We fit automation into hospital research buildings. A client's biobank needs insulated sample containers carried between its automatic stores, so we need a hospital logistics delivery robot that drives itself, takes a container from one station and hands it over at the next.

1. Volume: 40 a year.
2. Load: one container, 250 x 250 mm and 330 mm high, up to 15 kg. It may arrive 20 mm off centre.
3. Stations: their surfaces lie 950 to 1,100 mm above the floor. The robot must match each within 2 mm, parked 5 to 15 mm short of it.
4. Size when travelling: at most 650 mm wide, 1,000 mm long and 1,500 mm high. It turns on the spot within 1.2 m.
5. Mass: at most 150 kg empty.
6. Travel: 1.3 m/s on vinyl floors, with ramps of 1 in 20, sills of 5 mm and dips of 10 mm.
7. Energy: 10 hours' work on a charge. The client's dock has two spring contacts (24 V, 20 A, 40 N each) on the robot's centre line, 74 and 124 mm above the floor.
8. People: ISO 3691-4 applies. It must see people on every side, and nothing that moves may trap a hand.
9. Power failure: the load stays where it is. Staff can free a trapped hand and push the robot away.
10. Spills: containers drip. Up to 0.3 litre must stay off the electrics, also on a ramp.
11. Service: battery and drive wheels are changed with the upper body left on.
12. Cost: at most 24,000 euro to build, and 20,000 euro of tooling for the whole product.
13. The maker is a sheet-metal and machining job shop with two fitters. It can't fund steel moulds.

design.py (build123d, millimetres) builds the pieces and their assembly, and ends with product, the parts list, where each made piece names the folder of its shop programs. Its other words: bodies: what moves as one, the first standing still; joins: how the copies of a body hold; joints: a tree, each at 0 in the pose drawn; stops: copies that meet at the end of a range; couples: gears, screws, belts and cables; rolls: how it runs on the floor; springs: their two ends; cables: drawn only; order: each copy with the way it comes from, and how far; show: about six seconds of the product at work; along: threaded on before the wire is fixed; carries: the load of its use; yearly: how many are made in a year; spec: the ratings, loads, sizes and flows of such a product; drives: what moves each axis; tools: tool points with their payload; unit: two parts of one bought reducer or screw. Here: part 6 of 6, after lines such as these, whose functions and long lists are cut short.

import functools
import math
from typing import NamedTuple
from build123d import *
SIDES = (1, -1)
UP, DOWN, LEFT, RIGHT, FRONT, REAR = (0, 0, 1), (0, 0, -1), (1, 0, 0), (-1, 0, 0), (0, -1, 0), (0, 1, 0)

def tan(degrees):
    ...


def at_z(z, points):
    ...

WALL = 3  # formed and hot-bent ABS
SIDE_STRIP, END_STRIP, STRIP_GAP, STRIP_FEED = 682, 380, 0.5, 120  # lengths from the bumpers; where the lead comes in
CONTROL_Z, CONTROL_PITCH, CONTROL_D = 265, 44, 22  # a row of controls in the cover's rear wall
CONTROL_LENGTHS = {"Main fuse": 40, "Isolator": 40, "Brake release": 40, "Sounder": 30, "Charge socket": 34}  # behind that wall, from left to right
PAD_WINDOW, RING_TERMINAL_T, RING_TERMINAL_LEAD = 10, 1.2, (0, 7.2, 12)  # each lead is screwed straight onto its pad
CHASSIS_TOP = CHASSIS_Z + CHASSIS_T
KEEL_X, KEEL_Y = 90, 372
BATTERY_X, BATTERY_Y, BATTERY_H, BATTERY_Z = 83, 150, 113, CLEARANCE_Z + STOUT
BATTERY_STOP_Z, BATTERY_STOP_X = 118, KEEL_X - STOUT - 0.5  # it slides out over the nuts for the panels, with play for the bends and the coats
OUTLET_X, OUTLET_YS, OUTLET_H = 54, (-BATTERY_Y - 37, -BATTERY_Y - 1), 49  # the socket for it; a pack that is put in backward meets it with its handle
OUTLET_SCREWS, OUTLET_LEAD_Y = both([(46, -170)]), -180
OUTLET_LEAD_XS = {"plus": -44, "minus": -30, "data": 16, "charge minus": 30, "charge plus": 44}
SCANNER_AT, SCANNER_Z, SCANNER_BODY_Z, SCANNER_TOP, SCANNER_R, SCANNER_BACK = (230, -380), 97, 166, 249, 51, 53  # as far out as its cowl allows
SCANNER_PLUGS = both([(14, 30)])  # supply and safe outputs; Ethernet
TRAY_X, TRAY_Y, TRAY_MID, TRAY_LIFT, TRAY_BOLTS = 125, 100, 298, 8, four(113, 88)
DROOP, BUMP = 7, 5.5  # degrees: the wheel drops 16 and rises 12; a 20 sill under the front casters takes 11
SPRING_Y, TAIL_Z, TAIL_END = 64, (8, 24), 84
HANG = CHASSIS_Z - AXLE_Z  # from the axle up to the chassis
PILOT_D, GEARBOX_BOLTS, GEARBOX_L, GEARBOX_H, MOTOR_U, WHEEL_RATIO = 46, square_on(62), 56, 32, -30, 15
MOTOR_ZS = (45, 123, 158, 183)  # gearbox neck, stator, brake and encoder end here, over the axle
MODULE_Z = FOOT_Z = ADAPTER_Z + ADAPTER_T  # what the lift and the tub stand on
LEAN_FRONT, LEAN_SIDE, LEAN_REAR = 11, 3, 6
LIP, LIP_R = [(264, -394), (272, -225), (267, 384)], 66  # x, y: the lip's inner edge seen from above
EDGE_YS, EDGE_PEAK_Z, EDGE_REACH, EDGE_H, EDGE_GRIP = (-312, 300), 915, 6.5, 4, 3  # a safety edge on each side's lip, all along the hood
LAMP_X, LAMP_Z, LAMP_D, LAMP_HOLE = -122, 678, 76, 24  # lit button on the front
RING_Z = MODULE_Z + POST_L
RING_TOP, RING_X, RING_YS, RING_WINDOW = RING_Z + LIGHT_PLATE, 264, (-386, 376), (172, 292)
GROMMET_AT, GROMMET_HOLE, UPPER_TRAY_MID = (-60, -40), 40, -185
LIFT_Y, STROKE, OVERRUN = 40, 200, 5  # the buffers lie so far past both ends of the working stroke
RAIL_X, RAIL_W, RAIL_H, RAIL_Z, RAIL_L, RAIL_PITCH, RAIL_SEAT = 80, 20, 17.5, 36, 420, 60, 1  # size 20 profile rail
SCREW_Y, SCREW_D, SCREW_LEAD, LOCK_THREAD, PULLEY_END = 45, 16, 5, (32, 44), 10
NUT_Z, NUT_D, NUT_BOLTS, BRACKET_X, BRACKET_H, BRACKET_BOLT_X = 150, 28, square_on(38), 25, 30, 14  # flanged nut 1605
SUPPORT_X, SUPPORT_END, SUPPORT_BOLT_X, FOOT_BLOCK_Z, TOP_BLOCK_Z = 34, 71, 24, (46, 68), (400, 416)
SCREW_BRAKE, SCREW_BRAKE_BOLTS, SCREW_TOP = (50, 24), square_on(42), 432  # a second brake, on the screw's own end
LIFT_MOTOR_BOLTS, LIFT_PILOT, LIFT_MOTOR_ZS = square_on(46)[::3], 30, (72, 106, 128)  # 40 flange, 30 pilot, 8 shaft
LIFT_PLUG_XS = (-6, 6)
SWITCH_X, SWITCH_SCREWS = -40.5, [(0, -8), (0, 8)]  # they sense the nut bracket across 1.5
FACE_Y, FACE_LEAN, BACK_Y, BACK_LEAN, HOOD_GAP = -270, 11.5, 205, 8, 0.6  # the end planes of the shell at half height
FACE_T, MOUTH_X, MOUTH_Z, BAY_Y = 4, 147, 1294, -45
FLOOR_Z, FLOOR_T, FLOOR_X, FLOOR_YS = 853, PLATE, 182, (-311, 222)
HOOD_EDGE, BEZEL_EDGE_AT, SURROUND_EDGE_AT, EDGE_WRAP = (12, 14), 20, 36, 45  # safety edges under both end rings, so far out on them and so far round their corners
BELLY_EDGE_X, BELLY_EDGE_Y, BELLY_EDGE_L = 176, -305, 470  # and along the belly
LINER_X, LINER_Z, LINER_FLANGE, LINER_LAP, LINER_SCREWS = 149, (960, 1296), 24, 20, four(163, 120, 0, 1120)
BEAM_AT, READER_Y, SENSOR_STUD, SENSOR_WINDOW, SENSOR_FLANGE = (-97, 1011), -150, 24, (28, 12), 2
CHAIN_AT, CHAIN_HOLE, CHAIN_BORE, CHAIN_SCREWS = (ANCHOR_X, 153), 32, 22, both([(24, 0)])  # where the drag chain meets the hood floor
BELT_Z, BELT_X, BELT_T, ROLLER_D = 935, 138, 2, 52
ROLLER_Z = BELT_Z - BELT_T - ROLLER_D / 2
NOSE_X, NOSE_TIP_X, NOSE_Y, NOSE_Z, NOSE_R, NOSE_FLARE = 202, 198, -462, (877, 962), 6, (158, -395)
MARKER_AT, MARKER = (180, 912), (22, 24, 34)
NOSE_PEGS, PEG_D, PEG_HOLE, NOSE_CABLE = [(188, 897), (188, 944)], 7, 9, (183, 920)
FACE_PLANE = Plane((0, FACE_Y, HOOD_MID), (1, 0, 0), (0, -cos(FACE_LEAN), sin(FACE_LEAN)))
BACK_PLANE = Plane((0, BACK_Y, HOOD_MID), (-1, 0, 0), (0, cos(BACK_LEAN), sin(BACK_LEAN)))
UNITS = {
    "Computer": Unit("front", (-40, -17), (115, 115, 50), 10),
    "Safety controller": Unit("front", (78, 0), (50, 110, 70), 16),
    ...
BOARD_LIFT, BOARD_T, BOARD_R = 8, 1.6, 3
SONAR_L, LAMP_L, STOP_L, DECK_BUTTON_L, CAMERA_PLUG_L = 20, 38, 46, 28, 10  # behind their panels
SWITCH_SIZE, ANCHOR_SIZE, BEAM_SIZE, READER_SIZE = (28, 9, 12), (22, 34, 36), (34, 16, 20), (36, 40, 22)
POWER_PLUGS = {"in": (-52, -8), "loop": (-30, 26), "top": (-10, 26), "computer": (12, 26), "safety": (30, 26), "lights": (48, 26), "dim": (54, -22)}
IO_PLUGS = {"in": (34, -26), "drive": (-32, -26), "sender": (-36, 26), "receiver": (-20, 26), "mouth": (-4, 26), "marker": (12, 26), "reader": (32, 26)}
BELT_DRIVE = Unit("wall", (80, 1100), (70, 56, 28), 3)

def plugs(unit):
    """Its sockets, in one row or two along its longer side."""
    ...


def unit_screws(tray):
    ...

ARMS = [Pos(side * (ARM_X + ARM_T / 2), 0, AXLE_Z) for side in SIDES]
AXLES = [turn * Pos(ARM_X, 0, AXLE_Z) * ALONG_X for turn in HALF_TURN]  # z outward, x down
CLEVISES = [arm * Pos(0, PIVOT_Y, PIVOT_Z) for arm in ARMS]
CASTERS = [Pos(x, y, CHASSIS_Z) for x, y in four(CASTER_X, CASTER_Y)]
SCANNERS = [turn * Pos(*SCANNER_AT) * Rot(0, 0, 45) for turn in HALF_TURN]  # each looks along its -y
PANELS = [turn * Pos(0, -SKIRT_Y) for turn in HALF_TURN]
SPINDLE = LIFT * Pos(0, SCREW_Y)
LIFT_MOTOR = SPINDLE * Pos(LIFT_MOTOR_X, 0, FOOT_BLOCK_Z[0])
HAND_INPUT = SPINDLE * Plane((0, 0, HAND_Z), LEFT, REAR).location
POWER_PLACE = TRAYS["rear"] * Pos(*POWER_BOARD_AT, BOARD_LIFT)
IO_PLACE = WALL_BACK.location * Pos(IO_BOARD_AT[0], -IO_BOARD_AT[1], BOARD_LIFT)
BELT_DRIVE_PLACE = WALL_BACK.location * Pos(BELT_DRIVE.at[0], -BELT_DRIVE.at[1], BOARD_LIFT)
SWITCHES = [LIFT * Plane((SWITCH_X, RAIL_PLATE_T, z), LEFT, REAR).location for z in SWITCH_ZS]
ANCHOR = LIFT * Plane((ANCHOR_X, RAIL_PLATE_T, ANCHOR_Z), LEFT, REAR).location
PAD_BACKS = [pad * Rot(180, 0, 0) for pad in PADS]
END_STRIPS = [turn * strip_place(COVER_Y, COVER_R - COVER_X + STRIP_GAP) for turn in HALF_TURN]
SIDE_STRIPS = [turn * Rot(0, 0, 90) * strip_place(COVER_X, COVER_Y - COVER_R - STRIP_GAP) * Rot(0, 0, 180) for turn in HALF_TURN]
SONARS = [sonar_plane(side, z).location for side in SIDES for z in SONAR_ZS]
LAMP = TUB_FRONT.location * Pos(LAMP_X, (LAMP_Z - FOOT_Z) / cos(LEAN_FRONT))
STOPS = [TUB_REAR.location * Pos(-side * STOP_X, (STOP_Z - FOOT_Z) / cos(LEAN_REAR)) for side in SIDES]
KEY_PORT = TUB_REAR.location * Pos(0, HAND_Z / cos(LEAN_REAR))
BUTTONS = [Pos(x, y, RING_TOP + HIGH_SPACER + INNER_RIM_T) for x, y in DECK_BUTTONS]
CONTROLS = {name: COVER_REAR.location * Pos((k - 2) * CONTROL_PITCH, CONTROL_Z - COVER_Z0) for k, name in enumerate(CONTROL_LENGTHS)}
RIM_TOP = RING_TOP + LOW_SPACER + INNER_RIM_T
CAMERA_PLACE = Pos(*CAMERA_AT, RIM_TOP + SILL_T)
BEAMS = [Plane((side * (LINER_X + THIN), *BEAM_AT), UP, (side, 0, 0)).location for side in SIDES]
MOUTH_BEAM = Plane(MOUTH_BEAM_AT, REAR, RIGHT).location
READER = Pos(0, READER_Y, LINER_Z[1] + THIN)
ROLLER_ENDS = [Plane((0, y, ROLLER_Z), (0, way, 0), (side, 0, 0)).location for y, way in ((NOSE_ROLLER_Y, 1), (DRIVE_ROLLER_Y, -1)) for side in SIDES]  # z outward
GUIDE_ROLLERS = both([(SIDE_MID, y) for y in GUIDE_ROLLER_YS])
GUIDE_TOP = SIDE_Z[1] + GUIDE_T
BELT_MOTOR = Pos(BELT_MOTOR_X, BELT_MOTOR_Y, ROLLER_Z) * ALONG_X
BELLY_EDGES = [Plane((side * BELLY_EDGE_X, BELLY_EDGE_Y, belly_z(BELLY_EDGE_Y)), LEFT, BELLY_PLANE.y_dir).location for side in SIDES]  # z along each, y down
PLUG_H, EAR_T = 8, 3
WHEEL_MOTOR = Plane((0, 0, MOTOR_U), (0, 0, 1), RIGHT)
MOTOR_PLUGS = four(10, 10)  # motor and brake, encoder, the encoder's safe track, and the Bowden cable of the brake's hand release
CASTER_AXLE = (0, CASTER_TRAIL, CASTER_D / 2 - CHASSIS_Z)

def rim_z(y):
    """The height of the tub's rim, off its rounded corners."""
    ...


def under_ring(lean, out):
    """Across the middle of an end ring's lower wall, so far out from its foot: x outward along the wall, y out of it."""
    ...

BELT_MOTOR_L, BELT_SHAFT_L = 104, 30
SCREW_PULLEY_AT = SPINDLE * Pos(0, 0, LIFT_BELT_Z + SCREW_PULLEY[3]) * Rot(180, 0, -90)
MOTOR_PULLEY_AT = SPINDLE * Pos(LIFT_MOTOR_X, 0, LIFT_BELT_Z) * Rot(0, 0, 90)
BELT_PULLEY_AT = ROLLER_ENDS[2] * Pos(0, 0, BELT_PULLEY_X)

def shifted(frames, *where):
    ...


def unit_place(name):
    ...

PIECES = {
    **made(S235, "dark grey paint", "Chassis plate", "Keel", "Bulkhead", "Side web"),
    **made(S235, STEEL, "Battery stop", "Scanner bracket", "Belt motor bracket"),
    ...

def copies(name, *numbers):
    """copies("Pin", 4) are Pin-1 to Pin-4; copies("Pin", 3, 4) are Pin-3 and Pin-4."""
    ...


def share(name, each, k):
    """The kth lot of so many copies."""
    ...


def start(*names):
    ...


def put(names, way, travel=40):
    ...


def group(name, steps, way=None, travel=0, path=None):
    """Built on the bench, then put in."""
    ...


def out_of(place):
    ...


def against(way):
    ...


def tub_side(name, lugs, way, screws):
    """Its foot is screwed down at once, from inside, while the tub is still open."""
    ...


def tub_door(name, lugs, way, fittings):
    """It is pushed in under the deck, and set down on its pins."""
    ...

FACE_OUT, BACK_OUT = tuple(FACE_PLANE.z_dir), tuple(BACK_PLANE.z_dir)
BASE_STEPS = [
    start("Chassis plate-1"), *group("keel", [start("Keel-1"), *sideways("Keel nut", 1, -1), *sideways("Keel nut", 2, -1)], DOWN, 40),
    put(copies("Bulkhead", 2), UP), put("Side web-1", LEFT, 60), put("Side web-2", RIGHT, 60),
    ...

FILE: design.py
SPINDLE_STEPS = [
    start("Foot block-1"), *[put([f"Thrust bearing inner-{k}", f"Thrust bearing outer-{k}"], UP) for k in (1, 2)], put("Bearing cap-1", UP), put(copies("Cap screw", 4), UP),
    *group("screw", [start("Ball screw-1", "Ball nut-1"), put("Nut bracket-1", UP, 310),
                     put(copies("Nut screw", 4), DOWN, 25),  # they are tightened last, with the carriage at the top of its stroke, as the hand gearbox's are
                     put("Hand gear key-1", REAR, 15), put(["Hand gearbox-1", "Hand gear hub-1", "Hand shaft-1"], DOWN, 130)], UP, 90),
    put("Screw spacer-1", DOWN, 60), put("Lock nut-1", DOWN, 50),
    *group("top bearing", [start("Top block-1"), put(["Top bearing inner-1", "Top bearing outer-1"], DOWN)], UP, 60), put("Screw circlip-1", UP, 40),
    put(["Screw brake-1", "Screw brake disc-1"], UP), put(copies("Screw brake screw", 4), UP),
    put("Motor plate-1", DOWN, 60), put(copies("Motor plate washer", 2), DOWN), put(copies("Motor plate screw", 2), DOWN),
    put(["Lift stator-1", "Lift rotor-1", "Lift brake-1", "Lift encoder-1"], UP), put(copies("Lift motor screw", 2), UP, 140), put(["Screw pulley-1", "Motor pulley-1"], DOWN),
    put("Screw pulley set screw-1", tuple(SCREW_PULLEY_AT.x_axis.direction), 15), put("Motor pulley set screw-1", tuple(MOTOR_PULLEY_AT.x_axis.direction), 15),
    {"put": ["Lift belt-1"], "in_place": "wound"}]  # endless: slipped over the flanges while the motor's plate is slack
LIFT_STEPS = [
    start("Rail plate-1"), put(copies("Rail", 2), FRONT), put(copies("Rail screw", 14), FRONT), *[put([f"Runner-{k}", f"Runner-{k + 2}"], UP, RAIL_L + 20) for k in (1, 2)],
    put(copies("Lift buffer", 2), FRONT),
    *group("spindle", SPINDLE_STEPS, REAR, 90), put(copies("Support screw", 6), FRONT), put("Key tube-1", REAR), put(copies("Lift switch", 3) + ["Chain anchor-1"], REAR, 70),
    put(copies("Switch screw", 6) + copies("Anchor screw", 2), REAR), put(copies("Gusset", 2), REAR), put(copies("Gusset screw", 6), FRONT),
    put("Carriage plate-1", FRONT), put(copies("Runner washer", 16), FRONT), put(copies("Runner screw", 16) + copies("Bracket screw", 2), FRONT),
    *[step for k, side in enumerate(SIDES, 1) for step in (put(f"Carriage cheek-{k}", (side, 0, 0)), put(share("Cheek screw", 4, k), (side, 0, 0)))], put(copies("Hood dowel", 2), UP)]
MODULE_STEPS = [
    start("Adapter plate-1"), put("Trim-1", UP), put(["Deck grommet-1", *copies("Window kerb", 2), *copies("Door pin", 4)], UP),
    put(copies("Shield spacer", 4), UP), put("Drip shield-1", UP), put(copies("Shield screw", 4), UP),
    *group("lift", LIFT_STEPS, UP, 40), put(copies("Lift foot screw", 7), DOWN), put(copies("Post", 4), UP), put(copies("Post foot screw", 4), DOWN),
    put(share("Tray spacer", 4, 3), UP), *group("upper electrics", [start("Upper tray-1"), put(["Lift drive-1", "Router-1", "Terminal block-1"], UP),
                                                                   put(copies("Upper unit screw", len(unit_screws("upper"))), UP)], path=[[0, 0, 6], [0, -260, 0]]),
    put(share("Tray screw", 4, 3), UP, 25)]
TUB_STEPS = [
    put(copies("Module bolt", 4), UP), put("Frame ring-1", UP, 130), put(copies("Post head screw", 4) + copies("Ring grommet", 3), UP),
    *tub_side("Tub left", ["Side lug-1", *copies("Side stay", 2)], LEFT, (1, 3)), *tub_side("Tub right", ["Side lug-2", *copies("Side stay", 3, 4)], RIGHT, (4, 6)),
    put(copies("Tub lug screw", 3, 4) + copies("Stay screw", 8), UP, 15), put(copies("Low spacer", 6) + copies("High spacer", 4), UP),
    *group("inner rim", [start("Inner rim-1"), put(["Deck sill-1", "Deck kerb-1"], UP), put("Depth camera-1", UP), put(copies("Camera screw", 2), DOWN),
                         put(copies("Deck button", 2), UP), put(copies("Deck button nut", 2), DOWN)], UP, 170), put(copies("Rim screw", 10), UP),
    put("Left safety edge-1", RIGHT, 15), put("Right safety edge-1", LEFT, 15),
    *tub_door("Tub front", copies("Front lug", 2), FRONT, [put("Lit button-1", out_of(LAMP), 60), put("Lit button nut-1", against(out_of(LAMP)), 50)]),
    *tub_door("Tub rear", copies("Rear lug", 2), REAR, [put([*copies("Stop button", 2), "Key plug-1", *copies("Key clip", 2)], out_of(KEY_PORT), 60),
                                                        put(copies("Stop button nut", 2), against(out_of(KEY_PORT)), 60), put("Hand key-1", RIGHT, 320)]),
    put(copies("Tub lug screw", 2) + copies("Tub lug screw", 5, 6), UP, 70), put(copies("Deck plug", 4), UP)]
CONVEYOR_STEPS = [
    start("Side plate-2"), put(copies("Crossbar", 3), LEFT), put(share("Crossbar screw", 3, 2), RIGHT),
    *group("bed", [start("Slider bed-1"), put(share("Bed nut", 3, 1), RIGHT), put(share("Bed nut", 3, 2), LEFT)], LEFT, 40), put(share("Bed screw", 3, 2), RIGHT),
    *group("nose roller", [start("Roller-1"), put("Roller stub-1", LEFT), put("Roller stub-2", RIGHT)], LEFT, 40),
    *group("drive roller", [start("Roller-2"), put("Drive stub-1", LEFT), put("Roller stub-3", RIGHT)], LEFT, 40),
    put("Belt-1", LEFT, 340), put("Side plate-1", LEFT, 60), put(share("Crossbar screw", 3, 1) + share("Bed screw", 3, 1), LEFT),
    *[step for k, side in enumerate(SIDES * 2, 1) for step in (put([f"Roller bearing inner-{k}", f"Roller bearing outer-{k}"], (side, 0, 0), 50),
                                                               *group(f"bearing block {k}", [start(f"Bearing block-{k}"), put(share("Bearing block dowel", 2, k), (-side, 0, 0))], (side, 0, 0), 50),
                                                               put(share("Bearing block washer", 2, k), (side, 0, 0)), put(share("Bearing block screw", 2, k), (side, 0, 0)))],
    *[step for k, side in enumerate(SIDES, 1) for step in (put(f"Jack block-{k}", (side, 0, 0)), put(share("Jack block screw", 2, k), (side, 0, 0)))],
    put(copies("Jack nut", 2), REAR, 20), put(copies("Jack screw", 2), REAR, 50),
    put(copies("Guide bar", 2), UP), put(copies("Guide screw", 6), UP), put(copies("Guide roller", 16), UP), put(copies("Guide roller screw", 16), UP),
    put("Roller pulley-1", LEFT), put("Roller pulley set screw-1", tuple(BELT_PULLEY_AT.x_axis.direction), 15)]
FRONT_STEPS = [
    *group("front hoop", [start("Front hoop-1"), put(copies("Hoop nut", 4), UP, 10)], FRONT, 240), put(copies("Liner front screw", 4), FACE_OUT), put("Face-1", FRONT, 240), put("Face grommet-1", FACE_OUT),
    *group("bezel", [start("Bezel-1"), put(copies("Bezel block", 4), against(FACE_OUT)), put(copies("Insert", 4), against(FACE_OUT)), put("Front safety edge-1", DOWN)], FRONT, 260),
    put(copies("Face screw", 4), against(FACE_OUT))]
NOSE_STEPS = [
    put("Left nose-1", FRONT, 220), *group("right nose", [start("Right nose-1"), put(copies("Nose insert", 2), LEFT), {"put": ["Marker sensor-1"], "path": [[0, 12, 0], [60, 0, 0]]},
                                                          put("Light beam-3", LEFT, 60), put(copies("Beam screw", 2), LEFT)], FRONT, 220),
    put(copies("Nose washer", 2), DOWN, 15), put(copies("Nose screw", 2), DOWN, 20)]
LINER_STEPS = [
    start("Liner-1"), put("Liner side-1", RIGHT), put(copies("Liner nut", 4), FRONT, 10), put(copies("Liner nut", 5, 8), against(FACE_OUT), 10),
    *[step for k, (name, place) in enumerate(zip(copies("Light beam", 2) + ["Code reader-1"], BEAMS + [READER]), 1) for step in (
        put(share("Sensor stud", 2, k), against(out_of(place))), put(name, out_of(place)), put(share("Sensor nut", 2, k), out_of(place)))]]
BAY_STEPS = [
    start("Cross wall-1"), put(copies("Board bush", 4) + copies("Drive bush", 2), REAR), put(["IO board-1", "Belt drive-1"], REAR), put(copies("IO board screw", 4) + copies("Belt drive screw", 2), REAR),
    put("Rear stop-1", FRONT), put(copies("Hood tie", 2), REAR), put(copies("Tie screw", 2), FRONT), *group("liner", LINER_STEPS, FRONT, 40), put(copies("Liner rear screw", 4), REAR, 15)]

HOOD_STEPS = [
    start("Hood floor-1"), put(["Chain bracket-1", *copies("Hood lug", 2)], DOWN), put(copies("Chain bracket screw", 2), DOWN), put(copies("Hood lug screw", 4), UP), put("Drip tray-1", UP),
    *group("conveyor", CONVEYOR_STEPS, UP, 60), put(copies("Conveyor screw", 6), DOWN),
    *group("belt motor", [start("Belt motor bracket-1"), put(copies("Motor bracket nut", 2), UP, 10), put(copies("Belt guard nut", 2), RIGHT, 10),
                          put(["Belt motor-1", "Belt motor shaft-1"], RIGHT), put(copies("Belt motor screw", 4), LEFT), put("Belt motor pulley-1", LEFT), put("Belt motor set screw-1", UP, 15)], UP, 60),
    put(copies("Motor bracket screw", 2), DOWN), {"put": ["Toothed belt-1"], "in_place": "wound"},  # endless: slipped over the flanges while the motor's bracket is slack
    put("Belt guard-1", LEFT), put(copies("Belt guard screw", 2), LEFT), *group("bay", BAY_STEPS, UP, 60), put(copies("Wall screw", 2), UP), *FRONT_STEPS,
    *group("rear hoop", [start("Rear hoop-1"), put(copies("Hoop nut", 5, 6), UP, 10), put(copies("Shell nut", 4) + copies("Surround standoff", 4), against(BACK_OUT))], UP, 40),
    put(copies("Hoop screw", 6), DOWN), put(copies("Tie screw", 3, 4), BACK_OUT), *NOSE_STEPS,
    *group("shell", [start("Hood shell-1"), put(copies("Shell lug", 4), BACK_OUT), put(share("Shell peg", 3, 1), RIGHT), put(share("Shell peg", 3, 2), LEFT),
                     put(copies("Front belly block", 2) + copies("Rear belly block", 2), UP), put(copies("Belly safety edge", 2), DOWN)], REAR, 620),
    put(copies("Shell screw", 4), BACK_OUT), put(copies("Belly screw", 4), DOWN, 60),
    *group("guard", [start("Guard-1"), put("Guard side-1", LEFT), put("Guard side-2", RIGHT), put("Guard-2", REAR)], DOWN, 80), put(copies("Guard screw", 6), DOWN, 15)]
# For service: isolator, main fuse and brake release are worked from outside. The battery slides out of its socket behind the rear panel, and a wheel comes off with its skirt off.
# Each end shell of the tub is a door: with two screws out, under the deck's plugs, it lifts off its pins, and hood and deck stay on.
# Behind the front door lie the lift drive, the router, the terminal block with its fuse, and the front module bolts; behind the rear one the lift's belt and motor,
# the rear module bolts and, under the drip shield, the branch fuses. The hood's electrics and the conveyor's drive are reached with the rear surround off.
# With those four bolts out and its leads unplugged, the module lifts off the base as one, for the computer, the safety controller, the cover and the scanners.
ORDER = [*BASE_STEPS, *group("module", MODULE_STEPS, UP, 60), *TUB_STEPS, *group("hood", HOOD_STEPS, UP, 380), put(copies("Hood front bolt", 4), FRONT, 220), put(copies("Hood bolt", 4), UP, 500),
         *group("surround", [start("Rear surround-1"), put("Rear safety edge-1", DOWN)], BACK_OUT, 40), put(copies("Surround screw", 4), BACK_OUT)]


def within(steps):
    """Every copy that these steps put."""
    return [name for step in steps for name in (within(step["steps"]) if "group" in step else step["put"]) if name[0] != "@"]


# ---------------------------------------------------------------- bodies and joints
def at(place, *point):
    return [round(v, 3) for v in (place * Pos(*(point or (0, 0, 0)))).position]


def hinge(name, parent, place, axis, **more):
    return {"name": name, "type": "hinge", "on": parent, "moves": name, "at": at(place), "axis": list(axis), **more}


BODIES, JOINTS, JOINS = {"base": []}, [], []
for k, hand in enumerate(("left", "right"), 1):
    BODIES[f"{hand} wheel"] = [f"{name}-{k}" for name in ("Wheel shaft", "Bearing spacer", "Seal sleeve", "Hub key", "Gearbox key", "Wheel hub", "Tyre", "Hub washer", "Hub screw", "Gearbox output")] \
        + share("Wheel bearing inner", 2, k)
    BODIES[f"{hand} rotor"] = [f"Wheel rotor-{k}"]
    BODIES[f"{hand} arm"] = [f"{name}-{k}" for name in ("Drive arm", "Bearing housing", "Lip seal", "Wheel gearbox", "Wheel stator", "Wheel brake", "Wheel encoder")] \
        + share("Pivot bush", 2, k) + share("Wheel bearing outer", 2, k) + share("Gearbox screw", 4, k)
    JOINTS += [hinge(f"{hand} arm", "base", CLEVISES[k - 1], LEFT, range=[-DROOP, BUMP], holds_by="load"), hinge(f"{hand} wheel", f"{hand} arm", AXLES[k - 1], LEFT),
               hinge(f"{hand} rotor", f"{hand} arm", AXLES[k - 1] * WHEEL_MOTOR.location, UP)]
    JOINS += [[name, f"Drive arm-{k}", "press"] for name in share("Pivot bush", 2, k)] + [[f"Tyre-{k}", f"Wheel hub-{k}", "press"], [f"Lip seal-{k}", f"Bearing housing-{k}", "press"],
                                                                                           [f"Pivot clip-{k}", f"Pivot pin-{k}", "snap"], [f"Arm buffer-{k}", f"Spring rod-{k}", "glue"]]
    JOINS += [[name, f"Bearing housing-{k}", "press"] for name in share("Wheel bearing outer", 2, k)]
for k, caster in enumerate(CASTERS, 1):
    BODIES[f"caster {k}"], BODIES[f"caster wheel {k}"] = [f"Caster fork-{k}"], [f"Caster wheel-{k}"]
    JOINTS += [hinge(f"caster {k}", "base", caster, UP), hinge(f"caster wheel {k}", f"caster {k}", caster * Pos(CASTER_AXLE), LEFT)]
BODIES["lift screw"] = ["Ball screw-1", "Screw brake disc-1", "Top bearing inner-1", "Screw circlip-1", "Screw spacer-1", "Lock nut-1", "Screw pulley-1", "Screw pulley set screw-1",
                        "Hand gear key-1", "Hand gear hub-1", *copies("Thrust bearing inner", 2)]
BODIES["hand shaft"] = ["Hand shaft-1"]
BODIES["lift motor"] = ["Lift rotor-1", "Motor pulley-1", "Motor pulley set screw-1"]
BODIES["belt"] = ["Roller-2", "Drive stub-1", "Roller stub-3", "Roller pulley-1", "Roller pulley set screw-1", *copies("Roller bearing inner", 3, 4)]
BODIES["nose roller"] = ["Roller-1", *copies("Roller stub", 2), *copies("Roller bearing inner", 2)]
BODIES["belt motor"] = ["Belt motor shaft-1", "Belt motor pulley-1", "Belt motor set screw-1"]
BODIES |= {f"guide roller {k}": [name] for k, name in enumerate(copies("Guide roller", len(GUIDE_ROLLERS)), 1)}
TURNING = {name for names in BODIES.values() for name in names}
BODIES["carriage"] = [name for name in within(HOOD_STEPS) if name not in TURNING] + [
    "Carriage plate-1", "Nut bracket-1", "Ball nut-1", "Rear surround-1", "Rear safety edge-1", *copies("Runner", 4), *copies("Runner screw", 16), *copies("Runner washer", 16), *copies("Bracket screw", 2),
    *copies("Nut screw", 4), *copies("Carriage cheek", 2), *copies("Cheek screw", 8), *copies("Hood dowel", 2), *copies("Hood bolt", 4), *copies("Hood front bolt", 4), *copies("Surround screw", 4)]
JOINTS += [{"name": "lift", "type": "slide", "on": "base", "moves": "carriage", "at": at(SPINDLE, 0, 0, NUT_Z), "axis": list(UP), "range": [-OVERRUN, STROKE + OVERRUN]},
           hinge("lift screw", "base", SPINDLE, UP), hinge("lift motor", "base", LIFT_MOTOR, UP), hinge("hand shaft", "base", HAND_INPUT, REAR), hinge("belt", "carriage", ROLLER_ENDS[2], LEFT),
           hinge("nose roller", "carriage", ROLLER_ENDS[0], LEFT), hinge("belt motor", "carriage", BELT_MOTOR, LEFT),
           *[hinge(f"guide roller {k}", "carriage", Pos(x, y, GUIDE_TOP), UP) for k, (x, y) in enumerate(GUIDE_ROLLERS, 1)]]


def join(names, to, how):
    return [[name, to, how] for name in names]


def pairwise(names, others, how):
    return [[name, others[k * len(others) // len(names)], how] for k, name in enumerate(names)]


JOINS += [
    *join(["Keel-1", *copies("Bulkhead", 2), *copies("Side web", 2)], "Chassis plate-1", "weld"),  # stitched fillet welds
    *[weld for bulkhead in copies("Bulkhead", 2) for weld in join(copies("Side web", 2), bulkhead, "weld")],
    *join(copies("Keel nut", 8), "Keel-1", "press"), *pairwise(copies("Battery stop nut", 8), copies("Battery stop", 2), "press"),
    *pairwise(copies("Deck nut", 4), copies("Bulkhead", 2), "press"), *pairwise(copies("Cover standoff", 4), copies("Bulkhead", 2), "press"),
    *pairwise(copies("Battery pad", 2), copies("Battery stop", 2), "glue"), *pairwise(copies("Skirt lug", 8), copies("Skirt", 2), "glue"),
    *join(copies("Module dowel", 2), "Deck-1", "press"), *pairwise(copies("Pivot dowel", 2), copies("Pivot block", 2), "press"),
    *pairwise(copies("Pivot diamond pin", 2), copies("Pivot block", 2), "press"),
    *pairwise(copies("Bearing block dowel", 8), copies("Bearing block", 4), "press"), *join(["Deck sill-1", "Deck kerb-1"], "Inner rim-1", "glue"),
    ["Left safety edge-1", "Tub left-1", "clamp"], ["Right safety edge-1", "Tub right-1", "clamp"],
    *join([name for piece in ("End light", "Side light", "End diffuser", "Side diffuser", "Bumper") for name in copies(piece, 2)], "Base cover-1", "glue"),
    *join(["Cover seal-1", "Hatch seal-1"], "Base cover-1", "glue"), *join(["Trim-1", *copies("Window kerb", 2)], "Adapter plate-1", "glue"), *join(copies("Door pin", 4), "Adapter plate-1", "press"),
    *join(copies("Deck plug", 2), "Deck sill-1", "press"), *join(copies("Deck plug", 3, 4), "Inner rim-1", "press"), ["Key plug-1", "Tub rear-1", "press"],
    ["Key tube-1", "Hand gearbox-1", "glue"], *join(copies("Key clip", 2), "Tub rear-1", "glue"), *[["Hand key-1", clip, "clamp"] for clip in copies("Key clip", 2)],
    ["Deck grommet-1", "Adapter plate-1", "snap"], ["Drip tray-1", "Hood floor-1", "glue"],
    *join(copies("Ring grommet", 3), "Frame ring-1", "snap"), ["Face grommet-1", "Front hoop-1", "snap"], *join(copies("Lift buffer", 2), "Rail plate-1", "glue"),
    ["Top bearing outer-1", "Top block-1", "press"], ["Screw circlip-1", "Ball screw-1", "snap"], *pairwise(copies("Hood dowel", 2), copies("Carriage cheek", 2), "press"),
    *join(copies("Front lug", 2), "Tub front-1", "glue"), *pairwise(copies("Side lug", 2), ["Tub left-1", "Tub right-1"], "glue"), *join(copies("Rear lug", 2), "Tub rear-1", "glue"),
    *pairwise(copies("Side stay", 4), ["Tub left-1", "Tub right-1"], "glue"),  # toughened acrylic adhesive
    *join(copies("Bed nut", 6), "Slider bed-1", "press"), *join(copies("Roller stub", 2), "Roller-1", "press"), *join(["Roller stub-3", "Drive stub-1"], "Roller-2", "press"),
    *pairwise(copies("Roller bearing inner", 4), ["Roller stub-1", "Roller stub-2", "Drive stub-1", "Roller stub-3"], "press"),
    *join(copies("Motor bracket nut", 2) + copies("Belt guard nut", 2), "Belt motor bracket-1", "press"), *join(copies("Hoop nut", 4), "Front hoop-1", "press"),
    *join(copies("Hoop nut", 5, 6) + copies("Shell nut", 4) + copies("Surround standoff", 4), "Rear hoop-1", "press"),
    *join(copies("Bezel block", 4), "Bezel-1", "glue"), *pairwise(copies("Insert", 4), copies("Bezel block", 4), "press"),
    *join(copies("Nose insert", 2), "Right nose-1", "press"),  # the inserts are set hot
    ["Marker sensor-1", "Right nose-1", "glue"], *pairwise(copies("Sensor stud", 6), ["Liner side-1", "Liner-1", "Liner-1"], "press"),
    ["Liner side-1", "Liner-1", "weld"],  # spot welds along the lap
    *join(copies("Board bush", 4) + copies("Drive bush", 2), "Cross wall-1", "weld"),  # capacitor-discharge stud welds, which leave the face unmarked
    *pairwise(copies("Liner nut", 8), ["Liner side-1", "Liner-1"] * 4, "press"), ["Rear stop-1", "Cross wall-1", "glue"],
    *[weld for end in copies("Guard", 2) for weld in join(copies("Guard side", 2), end, "weld")],  # spot welds along the four laps
    ["Front safety edge-1", "Bezel-1", "glue"], ["Rear safety edge-1", "Rear surround-1", "glue"],
    *join(copies("Shell lug", 4) + copies("Shell peg", 6) + copies("Front belly block", 2) + copies("Rear belly block", 2) + copies("Belly safety edge", 2), "Hood shell-1", "glue")]


# ---------------------------------------------------------------- cables
BEND = 4  # bend radius, in diameters
RED, MINUS, POWER, MOTOR, DATA, SIGNAL, SAFE = "red rubber", "black rubber", "grey rubber", "orange rubber", "green rubber", "dark grey rubber", "yellow rubber"
LOOM_ZS, BASE_WAY_Y, TUB_WAY_X, TUB_WAY_Y = (268, 282, 296, 310), 185, 162, 190  # where the looms run
TUB_WAY_Z, RISER_Z = MODULE_Z + 84, MODULE_Z + 100  # the way round the lift passes under the key's tube
SONAR_LEAD_XS = (60, 66, -60, -66)
NOSE_WAYS = [(x - NOSE_CABLE[0], NOSE_Y + 100, NOSE_CABLE[1] - 0.5) for x in (1.5, -2)]  # the leads of marker sensor and mouth beam share the face's grommet


def cable(d, finish, first, last, *corners, bodies=("base", "base"), bend=BEND):
    """From one plug to another, each with z pointing out of it, round these corners. The last bend moves with the second body."""
    points = [first.position, *map(Vector, corners), last.position]
    legs = [b - a for a, b in zip(points, points[1:])]
    room = [leg.length / (1 if k in (0, len(legs) - 1) else 2) for k, leg in enumerate(legs)]
    way = [(bodies[0], points[0], legs[0].normalized())]
    for k, corner in enumerate(points[1:-1]):
        u, v = legs[k].normalized(), legs[k + 1].normalized()
        reach = min(bend * d * tan(u.get_angle(v) / 2), room[k] - 0.3, room[k + 1] - 0.3)
        way += [(bodies[0], corner - u * reach, u), (bodies[k == len(corners) - 1], corner + v * reach, v)]
    way.append((bodies[1], points[-1], legs[-1].normalized()))
    return {"d": d, "finish": finish, "through": [[body, [round(c, 2) for c in p], [round(c, 3) for c in heading]] for body, p, heading in way]}


def over(place, z):
    return (place.position.X, place.position.Y, z)


def ahead(place, distance):
    return at(place, 0, 0, distance)


def behind(place, length):
    return place * Pos(0, 0, -length) * Rot(180, 0, 0)


def arch(d, finish, first, last, z, *via, **more):
    """Between two plugs that face up, at a height."""
    return cable(d, finish, first, last, over(first, z), *at_z(z, via), over(last, z), **more)


def sockets(unit, place):
    return [place * Pos(x, y, unit.size[2] + PLUG_H) for x, y in plugs(unit)]


PC, SAFETY, IMU, NETWORK, DIODE, WHEELS, K1, K2, PRECHARGE, SERVO, ROUTER, TERMINAL = (sockets(unit, unit_place(name)) for name, unit in UNITS.items())
BATTERY = {name: Pos(x, OUTLET_LEAD_Y, BATTERY_Z + OUTLET_H + PLUG_H) for name, x in OUTLET_LEAD_XS.items()}
BRANCH = {name: POWER_PLACE * Pos(x, y, BOARD_T) for name, (x, y) in POWER_PLUGS.items()}
IO = {name: IO_PLACE * Pos(x, y, BOARD_T) for name, (x, y) in IO_PLUGS.items()}
BELT_SOCKETS = sockets(BELT_DRIVE, BELT_DRIVE_PLACE)
WHEEL_SOCKETS = [[axle * WHEEL_MOTOR.location * Pos(x, y, MOTOR_ZS[3] + PLUG_H) for x, y in MOTOR_PLUGS] for axle in AXLES]
SCANNER_SAFE, SCANNER_DATA = (shifted(SCANNERS, x, y, SCANNER_TOP + PLUG_H) for x, y in SCANNER_PLUGS)
SCREW_BRAKE_SOCKET = SPINDLE * Plane((0, SCREW_BRAKE[0] / 2 + PLUG_H, TOP_BLOCK_Z[1] + SCREW_BRAKE[1] / 2), z_dir=REAR).location
LIFT_SOCKETS = [LIFT_MOTOR * Plane((x, 27, LIFT_MOTOR_ZS[1] + 10), z_dir=REAR).location for x in LIFT_PLUG_XS]
CHAIN_FEED, CHAIN_START = (ANCHOR * Plane((0, way * ANCHOR_SIZE[1] / 2, 20), z_dir=(0, way, 0)).location for way in (-1, 1))


def from_front(d, finish, first, last, x, z):
    """From the front panel along the keel, over the battery socket, and up through the chassis plate at x."""
    return cable(d, finish, first, last, ahead(first, 4 * d + 2), (x, -BASE_WAY_Y, BATTERY_STOP_Z), (x, -BASE_WAY_Y, z), over(last, z))


def from_rear(first, last, x):
    """From the rear panel straight up, and out under the tray. It is unplugged when the panel comes off, which leaves the battery's way clear."""
    turn, y, under, z, out = ahead(first, 14), KEEL_Y - 10, CHASSIS_TOP + TRAY_LIFT / 2, LOOM_ZS[1], math.copysign(TRAY_X + 10, x)
    return cable(3, SIGNAL, first, last, turn, (x, y, turn[2] + 14), (x, y, under), (out, y, under), (out, y, 230), (out, y - 70, z), (x, 200, z), over(last, z))


def control_lead(name, x=0, y=0):
    return behind(CONTROLS[name] * Pos(x, y), CONTROL_LENGTHS[name])


def from_wall(d, finish, first, last, z, *via, **more):
    """From a control in the cover's rear wall into a loom."""
    return cable(d, finish, first, last, ahead(first, 4 * d + 2), *at_z(z, via), over(last, z), **more)


def hairpin(d, finish, first, last):
    return cable(d, finish, first, last, ahead(first, 4 * d), ahead(last, 4 * d))


def edge_lead(side, last):
    """From a safety edge down between the deck and the tub's wall."""
    y = EDGE_YS[0] + 12
    under = rim_z(y) - (WALL + 2) / math.cos(math.atan2(rim_z(y + 1) - rim_z(y), 1))
    first = Pos(side * (LIP[1][0] - (EDGE_PEAK_Z - under) * tan(LEAN_SIDE)), y, under) * Rot(180, 0, 0)
    return cable(3, SAFE, first, last, ahead(first, 20), (side * (RING_X + 6), y, RIM_TOP + 15), (side * (RING_X + 5), y, RING_Z - 20), (side * 150, y, RISER_Z + 20), over(last, RISER_Z))


def to_module(d, finish, first, last, z, shift, *via):
    """From the base up through the deck's grommet."""
    x, y = GROMMET_AT[0] + shift[0], GROMMET_AT[1] + shift[1]
    return cable(d, finish, first, last, over(first, z), *at_z(z, via), (x, y, z), (x, y, RISER_Z), over(last, RISER_Z))


def round_lift(d, finish, first, last, side, lane, *corners):
    """From the upper tray round a gusset, to what lies behind the rail plate."""
    x, z = side * (TUB_WAY_X + lane), TUB_WAY_Z
    return cable(d, finish, first, last, over(first, z), (x, first.position.Y, z), (x, TUB_WAY_Y + lane, z), *corners)


def in_hood(d, finish, first, last, *corners):
    return cable(d, finish, first, last, *corners, bodies=("carriage", "carriage"))


def from_bay(first, last, lane, *corners, d=4):
    """From a sensor past the cross wall to the IO board."""
    return in_hood(d, SIGNAL, first, last, *corners, (corners[-1][0], lane, corners[-1][2]), (last.position.X, lane, last.position.Z))


def strip_lead(strip, z, *via):
    first = behind(strip * Pos(STRIP_FEED, 0), 0)
    turn = ahead(first, 22)
    return cable(3, SIGNAL, first, BRANCH["lights"], turn, (*turn[:2], 225), *at_z(z, via), over(BRANCH["lights"], z))


def drag_chain(d, finish, outside, last, *corners):
    """A hanging loop that rolls as the carriage rises."""
    first, x, y, low = Pos(0, -outside) * CHAIN_START, CHAIN_AT[0], CHAIN_AT[1] + outside, RISER_Z + 10 - outside
    chain = cable(d, finish, first, last, over(first, low), (x, y, low), (x, y, corners[0][2]), *corners)
    for point in chain["through"][5:]:
        point[0] = "carriage"
    return chain


def ring_edge_plug(plane, lean, out, x):
    """On the side of an end ring's safety edge that faces the hood."""
    wall = under_ring(lean, out)
    return plane.location * Plane(wall.from_local_coords((-HOOD_EDGE[0] / 2, HOOD_EDGE[1] / 2, x * plane.x_dir.X)), z_dir=-wall.x_dir).location


EDGE_FRONTS, EDGE_REARS = ([edge * Pos(0, HOOD_EDGE[1] / 2, z) * Rot(turn, 0, 0) for edge in BELLY_EDGES] for z, turn in ((0, 180), (BELLY_EDGE_L, 0)))
BEZEL_PLUGS = [ring_edge_plug(FACE_PLANE, FACE_LEAN, BEZEL_EDGE_AT, side * BELLY_EDGE_X) for side in SIDES]
SURROUND_PLUG = ring_edge_plug(BACK_PLANE, BACK_LEAN, SURROUND_EDGE_AT, BELLY_EDGE_X)

# Supply rails
#   24 V battery rail: 60 Ah pack with its protection board and a 100 A fuse, through the battery socket to the isolator, then the 60 A main fuse.
#   Charging, 20 A, 4 mm2 a pole: from the pads or the socket through the charge diode, so that the bare pads carry no voltage off the dock, to the pack's inlet and its 30 A fuse.
#   The brake release needs no supply: its two Bowden cables open the wheel brakes by hand, with a dead pack as well.
#   24 V wheel rail, 60 A: through the contactors' first poles in series to the motor controller. The precharge relay fills its link through 10 ohm before they close.
#   24 V module drive rail, 15 A: power board F1, J2.1, the contactors' second poles in series, J2.2; to the lift drive, and through a 6 A fuse to the belt drive.
#   24 V logic rails: power board F2 3 A (module: router, camera, IO board), F3 3 A (computer, network switch, and the motor controller's logic, so that it counts on through a stop),
#   F4 2 A (safety controller, coils, scanners and sounder), F5 1 A (light strips).
#   5 V, 1 A: the IO board's converter, for its controller and the code reader.
# Each load, its driver or input, and its cable
#   wheel motors and brakes: motor controller, 30 A peak each, orange 8; their encoders: motor controller, green 5; the encoders' safe tracks: safety controller, yellow 4.
#   lift motor and its brake: lift drive, 15 A peak, orange 7; its encoder: lift drive, green 5; screw brake: lift drive, orange 4; limit switches: lift drive, grey 4.
#   belt motor: belt drive, 4 A peak, orange 6; its Hall sensors: belt drive, green 4; the belt drive is run by the IO board, grey 6.
#   scanners' supply and safe outputs: safety controller, yellow 6. Stop buttons and the lit button, two channels in series; the tub's two safety edges; the hood's four, in series
#   and down the drag chain; hood-down switch; the lift drive's safe inputs; and the deck buttons (reset, start): terminal block, yellow 3 to 5 and grey 4, and on to the
#   safety controller, two yellow 6. The charge socket's pilot contact and the charge diode's two signals: safety controller, yellow 3.
#   contactors' coils and mirror contacts, precharge relay, the motor controller's safe torque off, the brake release's contact and the sounder: safety controller, yellow 3 and 4.
#   ultrasonic heads (LIN) and inertial sensor (USB): computer, grey 3 and 4. The pack's charge, current and temperature (CAN): computer, green 4.
#   Ethernet, point to point, green 5 and 6: the network switch to the computer, to each scanner for its ranges, and to the router; the router to the depth camera, which it feeds.
#   CAN, green 5: the computer to the motor controller, and through the terminal block to the lift drive and the drag chain. The router's supply: terminal block, grey 4.
#   light beams, marker sensor and code reader: IO board, grey 3 and 4; the IO board hangs on the drag chain (24 V, CAN). Light strips: power board, dimmed by the computer.
# What the safety controller does
#   It sizes the scanners' fields by the wheels' speed, allows 0.3 m/s unless the hood is down, and sounds before the robot starts, reverses or lowers its hood.
#   A stop button: the same ramp, then both contactors take the power from all four drives. So does the brake release, for as long as it is on.
#   The hood may only rise (the lift drive's safe direction) unless both scanners' fields, which reach 850 past it all round but for the station, are clear.
#   A pressed safety edge, on the tub's lips or under the bezel, the belly or the rear surround: the lift stops within 2, half of what an edge gives, and rises 50.
#   So it does if anything else takes 100 N of the hood's weight off the motor: the drive only lets the hood down, and never pulls it.
#   The charger's plug in its socket: the wheels' torque stays off. Voltage on the pads: docked, and they stay off until the computer has had the dock end the charge.
#   The lift drive closes the screw brake as well if the motor loses its load or a limit of speed is passed, as with a broken belt.
# While a load breaks the mouth's beam, it may bridge the gap to the station: the computer then neither moves the lift nor drives off.
# Without power, the key on the tub's rear wall winds the hood up through both brakes: 2.4 N m, 5 a turn, and the brakes hold it wherever it is left.
# Cables that share a way are laced into a loom and tied to the frame, and the windows that they pass have edge trim; ties and trim aren't drawn
CABLES = [
    # battery, charging and the main circuit
    from_wall(6, RED, control_lead("Isolator", 4), BATTERY["plus"], LOOM_ZS[1], (20, 240)), hairpin(6, RED, control_lead("Isolator", -4), control_lead("Main fuse", 4)),
    cable(6, RED, control_lead("Main fuse", -4), K1[4], over(K1[4], CONTROL_Z - 2)), arch(6, RED, K1[3], K2[3], LOOM_ZS[0]), arch(6, RED, K2[4], WHEELS[9], LOOM_ZS[0]),
    arch(6, MINUS, BATTERY["minus"], WHEELS[5], LOOM_ZS[0]), arch(6, RED, K1[4], BRANCH["in"], LOOM_ZS[1]), arch(5, MINUS, WHEELS[5], BRANCH["in"], 250),
    arch(3, RED, K1[4], PRECHARGE[2], 250), arch(3, RED, PRECHARGE[1], WHEELS[8], 244),
    *[from_front(4.5, colour, pad * Pos(RING_TERMINAL_LEAD), DIODE[4 * k], x, LOOM_ZS[0]) for k, (pad, colour, x) in enumerate(zip(PAD_BACKS, (MINUS, RED), (-2, 8)))],
    *[from_wall(4.5, colour, control_lead("Charge socket", x), DIODE[k], LOOM_ZS[1], (x - 70, 240), (x - 20, -150)) for k, colour, x in ((1, MINUS, 4), (5, RED, -4))],
    arch(4.5, MINUS, DIODE[2], BATTERY["charge minus"], 250), arch(4.5, RED, DIODE[6], BATTERY["charge plus"], 240),
    from_wall(3, SAFE, control_lead("Charge socket", 0, 5), SAFETY[14], LOOM_ZS[2], (-80, 240), (-30, -150)), arch(3, SAFE, DIODE[7], SAFETY[15], LOOM_ZS[0]),
    arch(4, DATA, BATTERY["data"], PC[9], 256),
    # brake release: two Bowden cables, in wide bends, and its contact
    *[from_wall(5, "black rubber", control_lead("Brake release", -side * 5), WHEEL_SOCKETS[k][3], LOOM_ZS[3], (side * 30, 240), (side * 30, side * 10), bodies=("base", f"{hand} arm"), bend=2 * BEND)
      for k, (hand, side) in enumerate(zip(("left", "right"), SIDES))],
    from_wall(4, SAFE, control_lead("Brake release", 0, 5), SAFETY[12], LOOM_ZS[3], (10, 240)),
    # branches of the power board
    arch(4, RED, BRANCH["loop"] * Pos(-2.5), K1[1], LOOM_ZS[1]), arch(4, RED, K1[0], K2[0], LOOM_ZS[0]), arch(4, RED, K2[1], BRANCH["loop"] * Pos(2.5), LOOM_ZS[0]),
    arch(5, POWER, BRANCH["computer"], PC[4], LOOM_ZS[2]), arch(4, POWER, BRANCH["computer"], NETWORK[5], LOOM_ZS[1]), arch(4, POWER, BRANCH["computer"], WHEELS[2], 250),
    arch(5, POWER, BRANCH["safety"], SAFETY[1], LOOM_ZS[2]), arch(3, SIGNAL, BRANCH["dim"], PC[5], LOOM_ZS[3]),
    strip_lead(END_STRIPS[0], LOOM_ZS[2], (-100, -380), (-100, 200)), strip_lead(END_STRIPS[1], 240, (30, 400)),
    strip_lead(SIDE_STRIPS[0], LOOM_ZS[2], (200, 250)), strip_lead(SIDE_STRIPS[1], LOOM_ZS[2], (-200, -220), (-110, -190), (-110, 200)),
    # wheels, with a bight for the arms' travel
    *[arch(d, colour, first, WHEEL_SOCKETS[k][n], z, (side * 60, way), (side * 60, side * y), bodies=("base", f"{hand} arm"))
      for k, (hand, side) in enumerate(zip(("left", "right"), SIDES))
      for n, (d, colour, first, z, way, y) in enumerate(((8, MOTOR, WHEELS[4 - 4 * k], LOOM_ZS[3], 110, -20), (5, DATA, WHEELS[3 - 2 * k], LOOM_ZS[2], 110, 0),
                                                         (4, SAFE, SAFETY[6 + 7 * k], LOOM_ZS[2], -110, 20)))],
    arch(5, DATA, WHEELS[6], PC[6], LOOM_ZS[1]),
    # safety and sensing
    arch(6, SAFE, SAFETY[7], SCANNER_SAFE[0], 290), arch(6, SAFE, SAFETY[9], SCANNER_SAFE[1], 290, (100, -200), (100, 200), (-120, 290)),
    arch(4, SAFE, SAFETY[3], K1[2], LOOM_ZS[3]), arch(4, SAFE, SAFETY[10], K2[2], LOOM_ZS[2]), arch(3, SAFE, K1[5], K2[5], 252), arch(4, SAFE, SAFETY[11], WHEELS[7], LOOM_ZS[1]),
    arch(3, SAFE, SAFETY[8], PRECHARGE[0], LOOM_ZS[2]), from_wall(4, SAFE, control_lead("Sounder"), SAFETY[4], LOOM_ZS[3], (-40, 240)),
    arch(5, DATA, SAFETY[0], PC[3], LOOM_ZS[1]), arch(4, SIGNAL, IMU[0], PC[1], 256),
    *[from_front(3, SIGNAL, behind(PANELS[0] * sonar, SONAR_L), PC[0], x, 258) for sonar, x in zip(SONARS, SONAR_LEAD_XS)],
    *[from_rear(behind(PANELS[1] * sonar, SONAR_L), PC[2], -x) for sonar, x in zip(SONARS, SONAR_LEAD_XS)],
    # Ethernet
    arch(6, DATA, NETWORK[1], PC[8], 262), arch(6, DATA, NETWORK[2], SCANNER_DATA[0], 300), arch(6, DATA, NETWORK[3], SCANNER_DATA[1], 300, (-110, -130), (-110, 230)),
    to_module(6, DATA, NETWORK[4], ROUTER[0], LOOM_ZS[3], (0, 0)),
    cable(5, DATA, behind(CAMERA_PLACE, CAMERA_PLUG_L), ROUTER[1], over(CAMERA_PLACE, 720), (ROUTER[1].position.X, -290, 520), over(ROUTER[1], RISER_Z)),
    # up to the module
    to_module(8, POWER, BRANCH["top"], TERMINAL[8], LOOM_ZS[3], (0, 9)), to_module(6, SAFE, SAFETY[2], TERMINAL[17], LOOM_ZS[3], (9, 0)),
    to_module(6, SAFE, SAFETY[5], TERMINAL[16], LOOM_ZS[3], (0, -9)), to_module(5, DATA, PC[7], TERMINAL[7], LOOM_ZS[3], (-9, 0)),
    arch(6, POWER, TERMINAL[15], SERVO[4], TUB_WAY_Z + 2), arch(5, DATA, TERMINAL[14], SERVO[0], TUB_WAY_Z - 4), arch(4, SAFE, TERMINAL[13], SERVO[5], TUB_WAY_Z - 10),
    arch(4, POWER, TERMINAL[9], ROUTER[2], TUB_WAY_Z - 4),
    # lift
    *[round_lift(d, colour, SERVO[6 + k], LIFT_SOCKETS[k], 1, 8 * k, (socket.position.X, TUB_WAY_Y + 8 * k, TUB_WAY_Z), (socket.position.X, TUB_WAY_Y + 8 * k, socket.position.Z))
      for k, (d, colour, socket) in enumerate(zip((7, 5), (MOTOR, DATA), LIFT_SOCKETS))],
    *[round_lift(4, colour, first, switch * Pos(0, 0, SWITCH_SIZE[2]), 1, 14 + 5 * k, (SWITCH_X, TUB_WAY_Y + 14 + 5 * k, TUB_WAY_Z), (SWITCH_X, 140 + 6 * k, TUB_WAY_Z),
                 (SWITCH_X, 140 + 6 * k, switch.position.Z))
      for k, (colour, first, switch) in enumerate(zip((SIGNAL, SAFE, SIGNAL), (SERVO[1], TERMINAL[6], SERVO[3]), SWITCHES))],
    round_lift(4, MOTOR, SERVO[2], SCREW_BRAKE_SOCKET, 1, 29, (22, TUB_WAY_Y + 29, TUB_WAY_Z), (22, 145, TUB_WAY_Z), (0, 145, SCREW_BRAKE_SOCKET.position.Z)),
    round_lift(8, POWER, TERMINAL[5], CHAIN_FEED, -1, 0, (-95, TUB_WAY_Y, TUB_WAY_Z), (-95, 130, TUB_WAY_Z), (-95, 130, 710), over(CHAIN_FEED, 710)),
    drag_chain(13, MINUS, 0, IO["in"], ahead(IO["in"], 70)),
    # the hood's safety edges: right belly, front, left belly, rear
    round_lift(4, SAFE, TERMINAL[2], Pos(0, -9) * CHAIN_FEED, -1, -8, (-95, TUB_WAY_Y - 8, TUB_WAY_Z), (-95, 120, TUB_WAY_Z), (-95, 120, 700), over(Pos(0, -9) * CHAIN_FEED, 700)),

    drag_chain(3, SAFE, 8.5, EDGE_REARS[1], (-FLOOR_X - 10, 195, 885), (-FLOOR_X - 10, 195, 835), ahead(EDGE_REARS[1], 30)),
    *[in_hood(3, SAFE, first, last, ahead(first, 8), ahead(last, 8)) for first, last in zip(EDGE_FRONTS, BEZEL_PLUGS)],
    in_hood(3, SAFE, EDGE_REARS[0], SURROUND_PLUG, ahead(EDGE_REARS[0], 25), ahead(SURROUND_PLUG, 45)),
    # buttons and safety edges on the tub
    *[edge_lead(side, last) for side, last in zip(SIDES, (TERMINAL[10], TERMINAL[1]))],
    cable(5, SAFE, TERMINAL[0], behind(LAMP, LAMP_L), over(TERMINAL[0], TUB_WAY_Z), (LAMP_X, -300, TUB_WAY_Z), at(LAMP, 0, 0, -LAMP_L - 40)),
    *[round_lift(5, SAFE, TERMINAL[3 + k], behind(stop, STOP_L), -1, 8 + 6 * k, (stop.position.X, 290, TUB_WAY_Z), at(stop, 0, 0, -STOP_L - 45)) for k, stop in enumerate(STOPS)],
    *[round_lift(4, SIGNAL, TERMINAL[11 + k], behind(place, DECK_BUTTON_L), 1, -12 + 5 * k, (160, 300, TUB_WAY_Z), (160, 300, 660), over(place, 720)) for k, place in enumerate(BUTTONS)],
    # hood
    in_hood(6, POWER, IO["drive"], BELT_SOCKETS[0], ahead(IO["drive"], 64), ahead(BELT_SOCKETS[0], 30)),
    *[in_hood(d, colour, socket, end, ahead(socket, end.position.Y - socket.position.Y), (10, end.position.Y, 1000), (10, end.position.Y, ROLLER_Z))
      for d, colour, socket, end in zip((6, 4), (MOTOR, DATA), BELT_SOCKETS[1:], [behind(BELT_MOTOR * Pos(0, y), BELT_MOTOR_L) for y in (-8, 8)])],
    *[from_bay(beam * Pos(0, 0, BEAM_SIZE[2]), IO[name], 40 + 6 * k, ahead(beam, 46 + 6 * k)) for k, (beam, name) in enumerate(zip(BEAMS, ("sender", "receiver")))],
    from_bay(MOUTH_BEAM * Pos(0, 0, BEAM_SIZE[2]), IO["mouth"], 66, ahead(MOUTH_BEAM, BEAM_SIZE[2] + 11), (*ahead(MOUTH_BEAM, BEAM_SIZE[2] + 11)[:2], NOSE_WAYS[1][2]), NOSE_WAYS[1], d=3),
    from_bay(Pos(0, READER_Y + READER_SIZE[1] / 2, LINER_Z[1] + 19), IO["reader"], 10, (0, BAY_Y - 30, LINER_Z[1] + 19)),
    from_bay(Pos(-MARKER_AT[0], NOSE_Y + WALL + MARKER[1], MARKER_AT[1]), IO["marker"], 60, (-MARKER_AT[0], NOSE_Y + 50, MARKER_AT[1]), NOSE_WAYS[0])]
WHEEL_SPEED = 3000 / WHEEL_RATIO * 6  # degrees a second: 1.3 m/s

product = {
    "name": "Sample transfer robot",
    "yearly": 40,
    "pieces": PIECES,
    "bodies": BODIES,
    "joins": JOINS,
    "joints": JOINTS,
    "stops": [{"joint": "lift", "at": -OVERRUN, "between": ["Nut bracket-1", "Lift buffer-1"]}, {"joint": "lift", "at": STROKE + OVERRUN, "between": ["Nut bracket-1", "Lift buffer-2"]},
              *[{"joint": f"{hand} arm", "at": end, "between": [f"Drive arm-{k}", f"Arm buffer-{k + lower}"]} for k, hand in enumerate(("left", "right"), 1) for end, lower in ((BUMP, 0), (-DROOP, 2))]],
    "couples": [*[{"follows": f"{hand} rotor", "drive": f"{hand} wheel", "ratio": side * WHEEL_RATIO, "between": [f"Wheel rotor-{k}", f"Gearbox output-{k}"], "unit": True}
                  for k, (hand, side) in enumerate(zip(("left", "right"), SIDES), 1)],
                {"follows": "lift screw", "drive": "lift", "ratio": -360 / SCREW_LEAD, "between": ["Ball screw-1", "Ball nut-1"], "unit": True},
                {"follows": "hand shaft", "drive": "lift screw", "ratio": -1, "between": ["Hand shaft-1", "Hand gear hub-1"], "unit": True},
                {"follows": "lift motor", "drive": "lift screw", "between": ["Motor pulley-1", "Screw pulley-1"], "belt": "Lift belt-1"},
                {"follows": "belt motor", "drive": "belt", "between": ["Belt motor pulley-1", "Roller pulley-1"], "belt": "Toothed belt-1"},
                {"follows": "nose roller", "drive": "belt", "between": ["Roller-1", "Roller-2"], "belt": "Belt-1"}],
    "springs": [{"copy": f"Drive spring-{k}", "from": [f"{hand} arm", at(ARMS[k - 1], 0, SPRING_Y, TAIL_Z[1])], "to": ["base", at(ARMS[k - 1], 0, SPRING_Y, HANG)]}
                for k, hand in enumerate(("left", "right"), 1)],
    "rolls": {"along": list(FRONT), "wheels": [["left wheel", "Tyre-1"], ["right wheel", "Tyre-2"], *[[f"caster wheel {k}", f"Caster wheel-{k}"] for k in (1, 2, 3, 4)]]},
    "drives": [*[{"joint": f"{hand} wheel", "by": [f"Wheel stator-{k}", f"Wheel rotor-{k}"], "rated": 8.6, "peak": 20, "speed": WHEEL_SPEED, "brake": True}
                 for k, hand in enumerate(("left", "right"), 1)],
               {"joint": "lift", "by": ["Lift stator-1", "Lift rotor-1"], "rated": 1080, "peak": 2700, "speed": 30, "brake": True},
               {"joint": "belt", "by": ["Belt motor-1", "Belt motor shaft-1"], "rated": 5, "peak": 6, "speed": 240}],
    "tools": [{"on": "Slider bed-1", "at": [0, -175, BELT_Z], "payload_kg": 15}],
    "carries": [{"on": ["Slider bed-1"], "newtons": 150}],
    "cables": CABLES,
    "order": ORDER,
    "show": [{"light": True, "seconds": 0.3}, {"move": {"roll": 500}, "seconds": 1.3}, {"move": {"lift": STROKE}, "seconds": 1.2}, {"move": {"belt": 720}, "seconds": 1.3, "steady": True},
             {"move": {"lift": 0}, "seconds": 1}, {"move": {"roll": 0}, "seconds": 1.1}],
    "spec": {"grams": 125000, "size": [586, 909, 1336], "volts": 24, "watts": 620, "run_hours": 10},
}
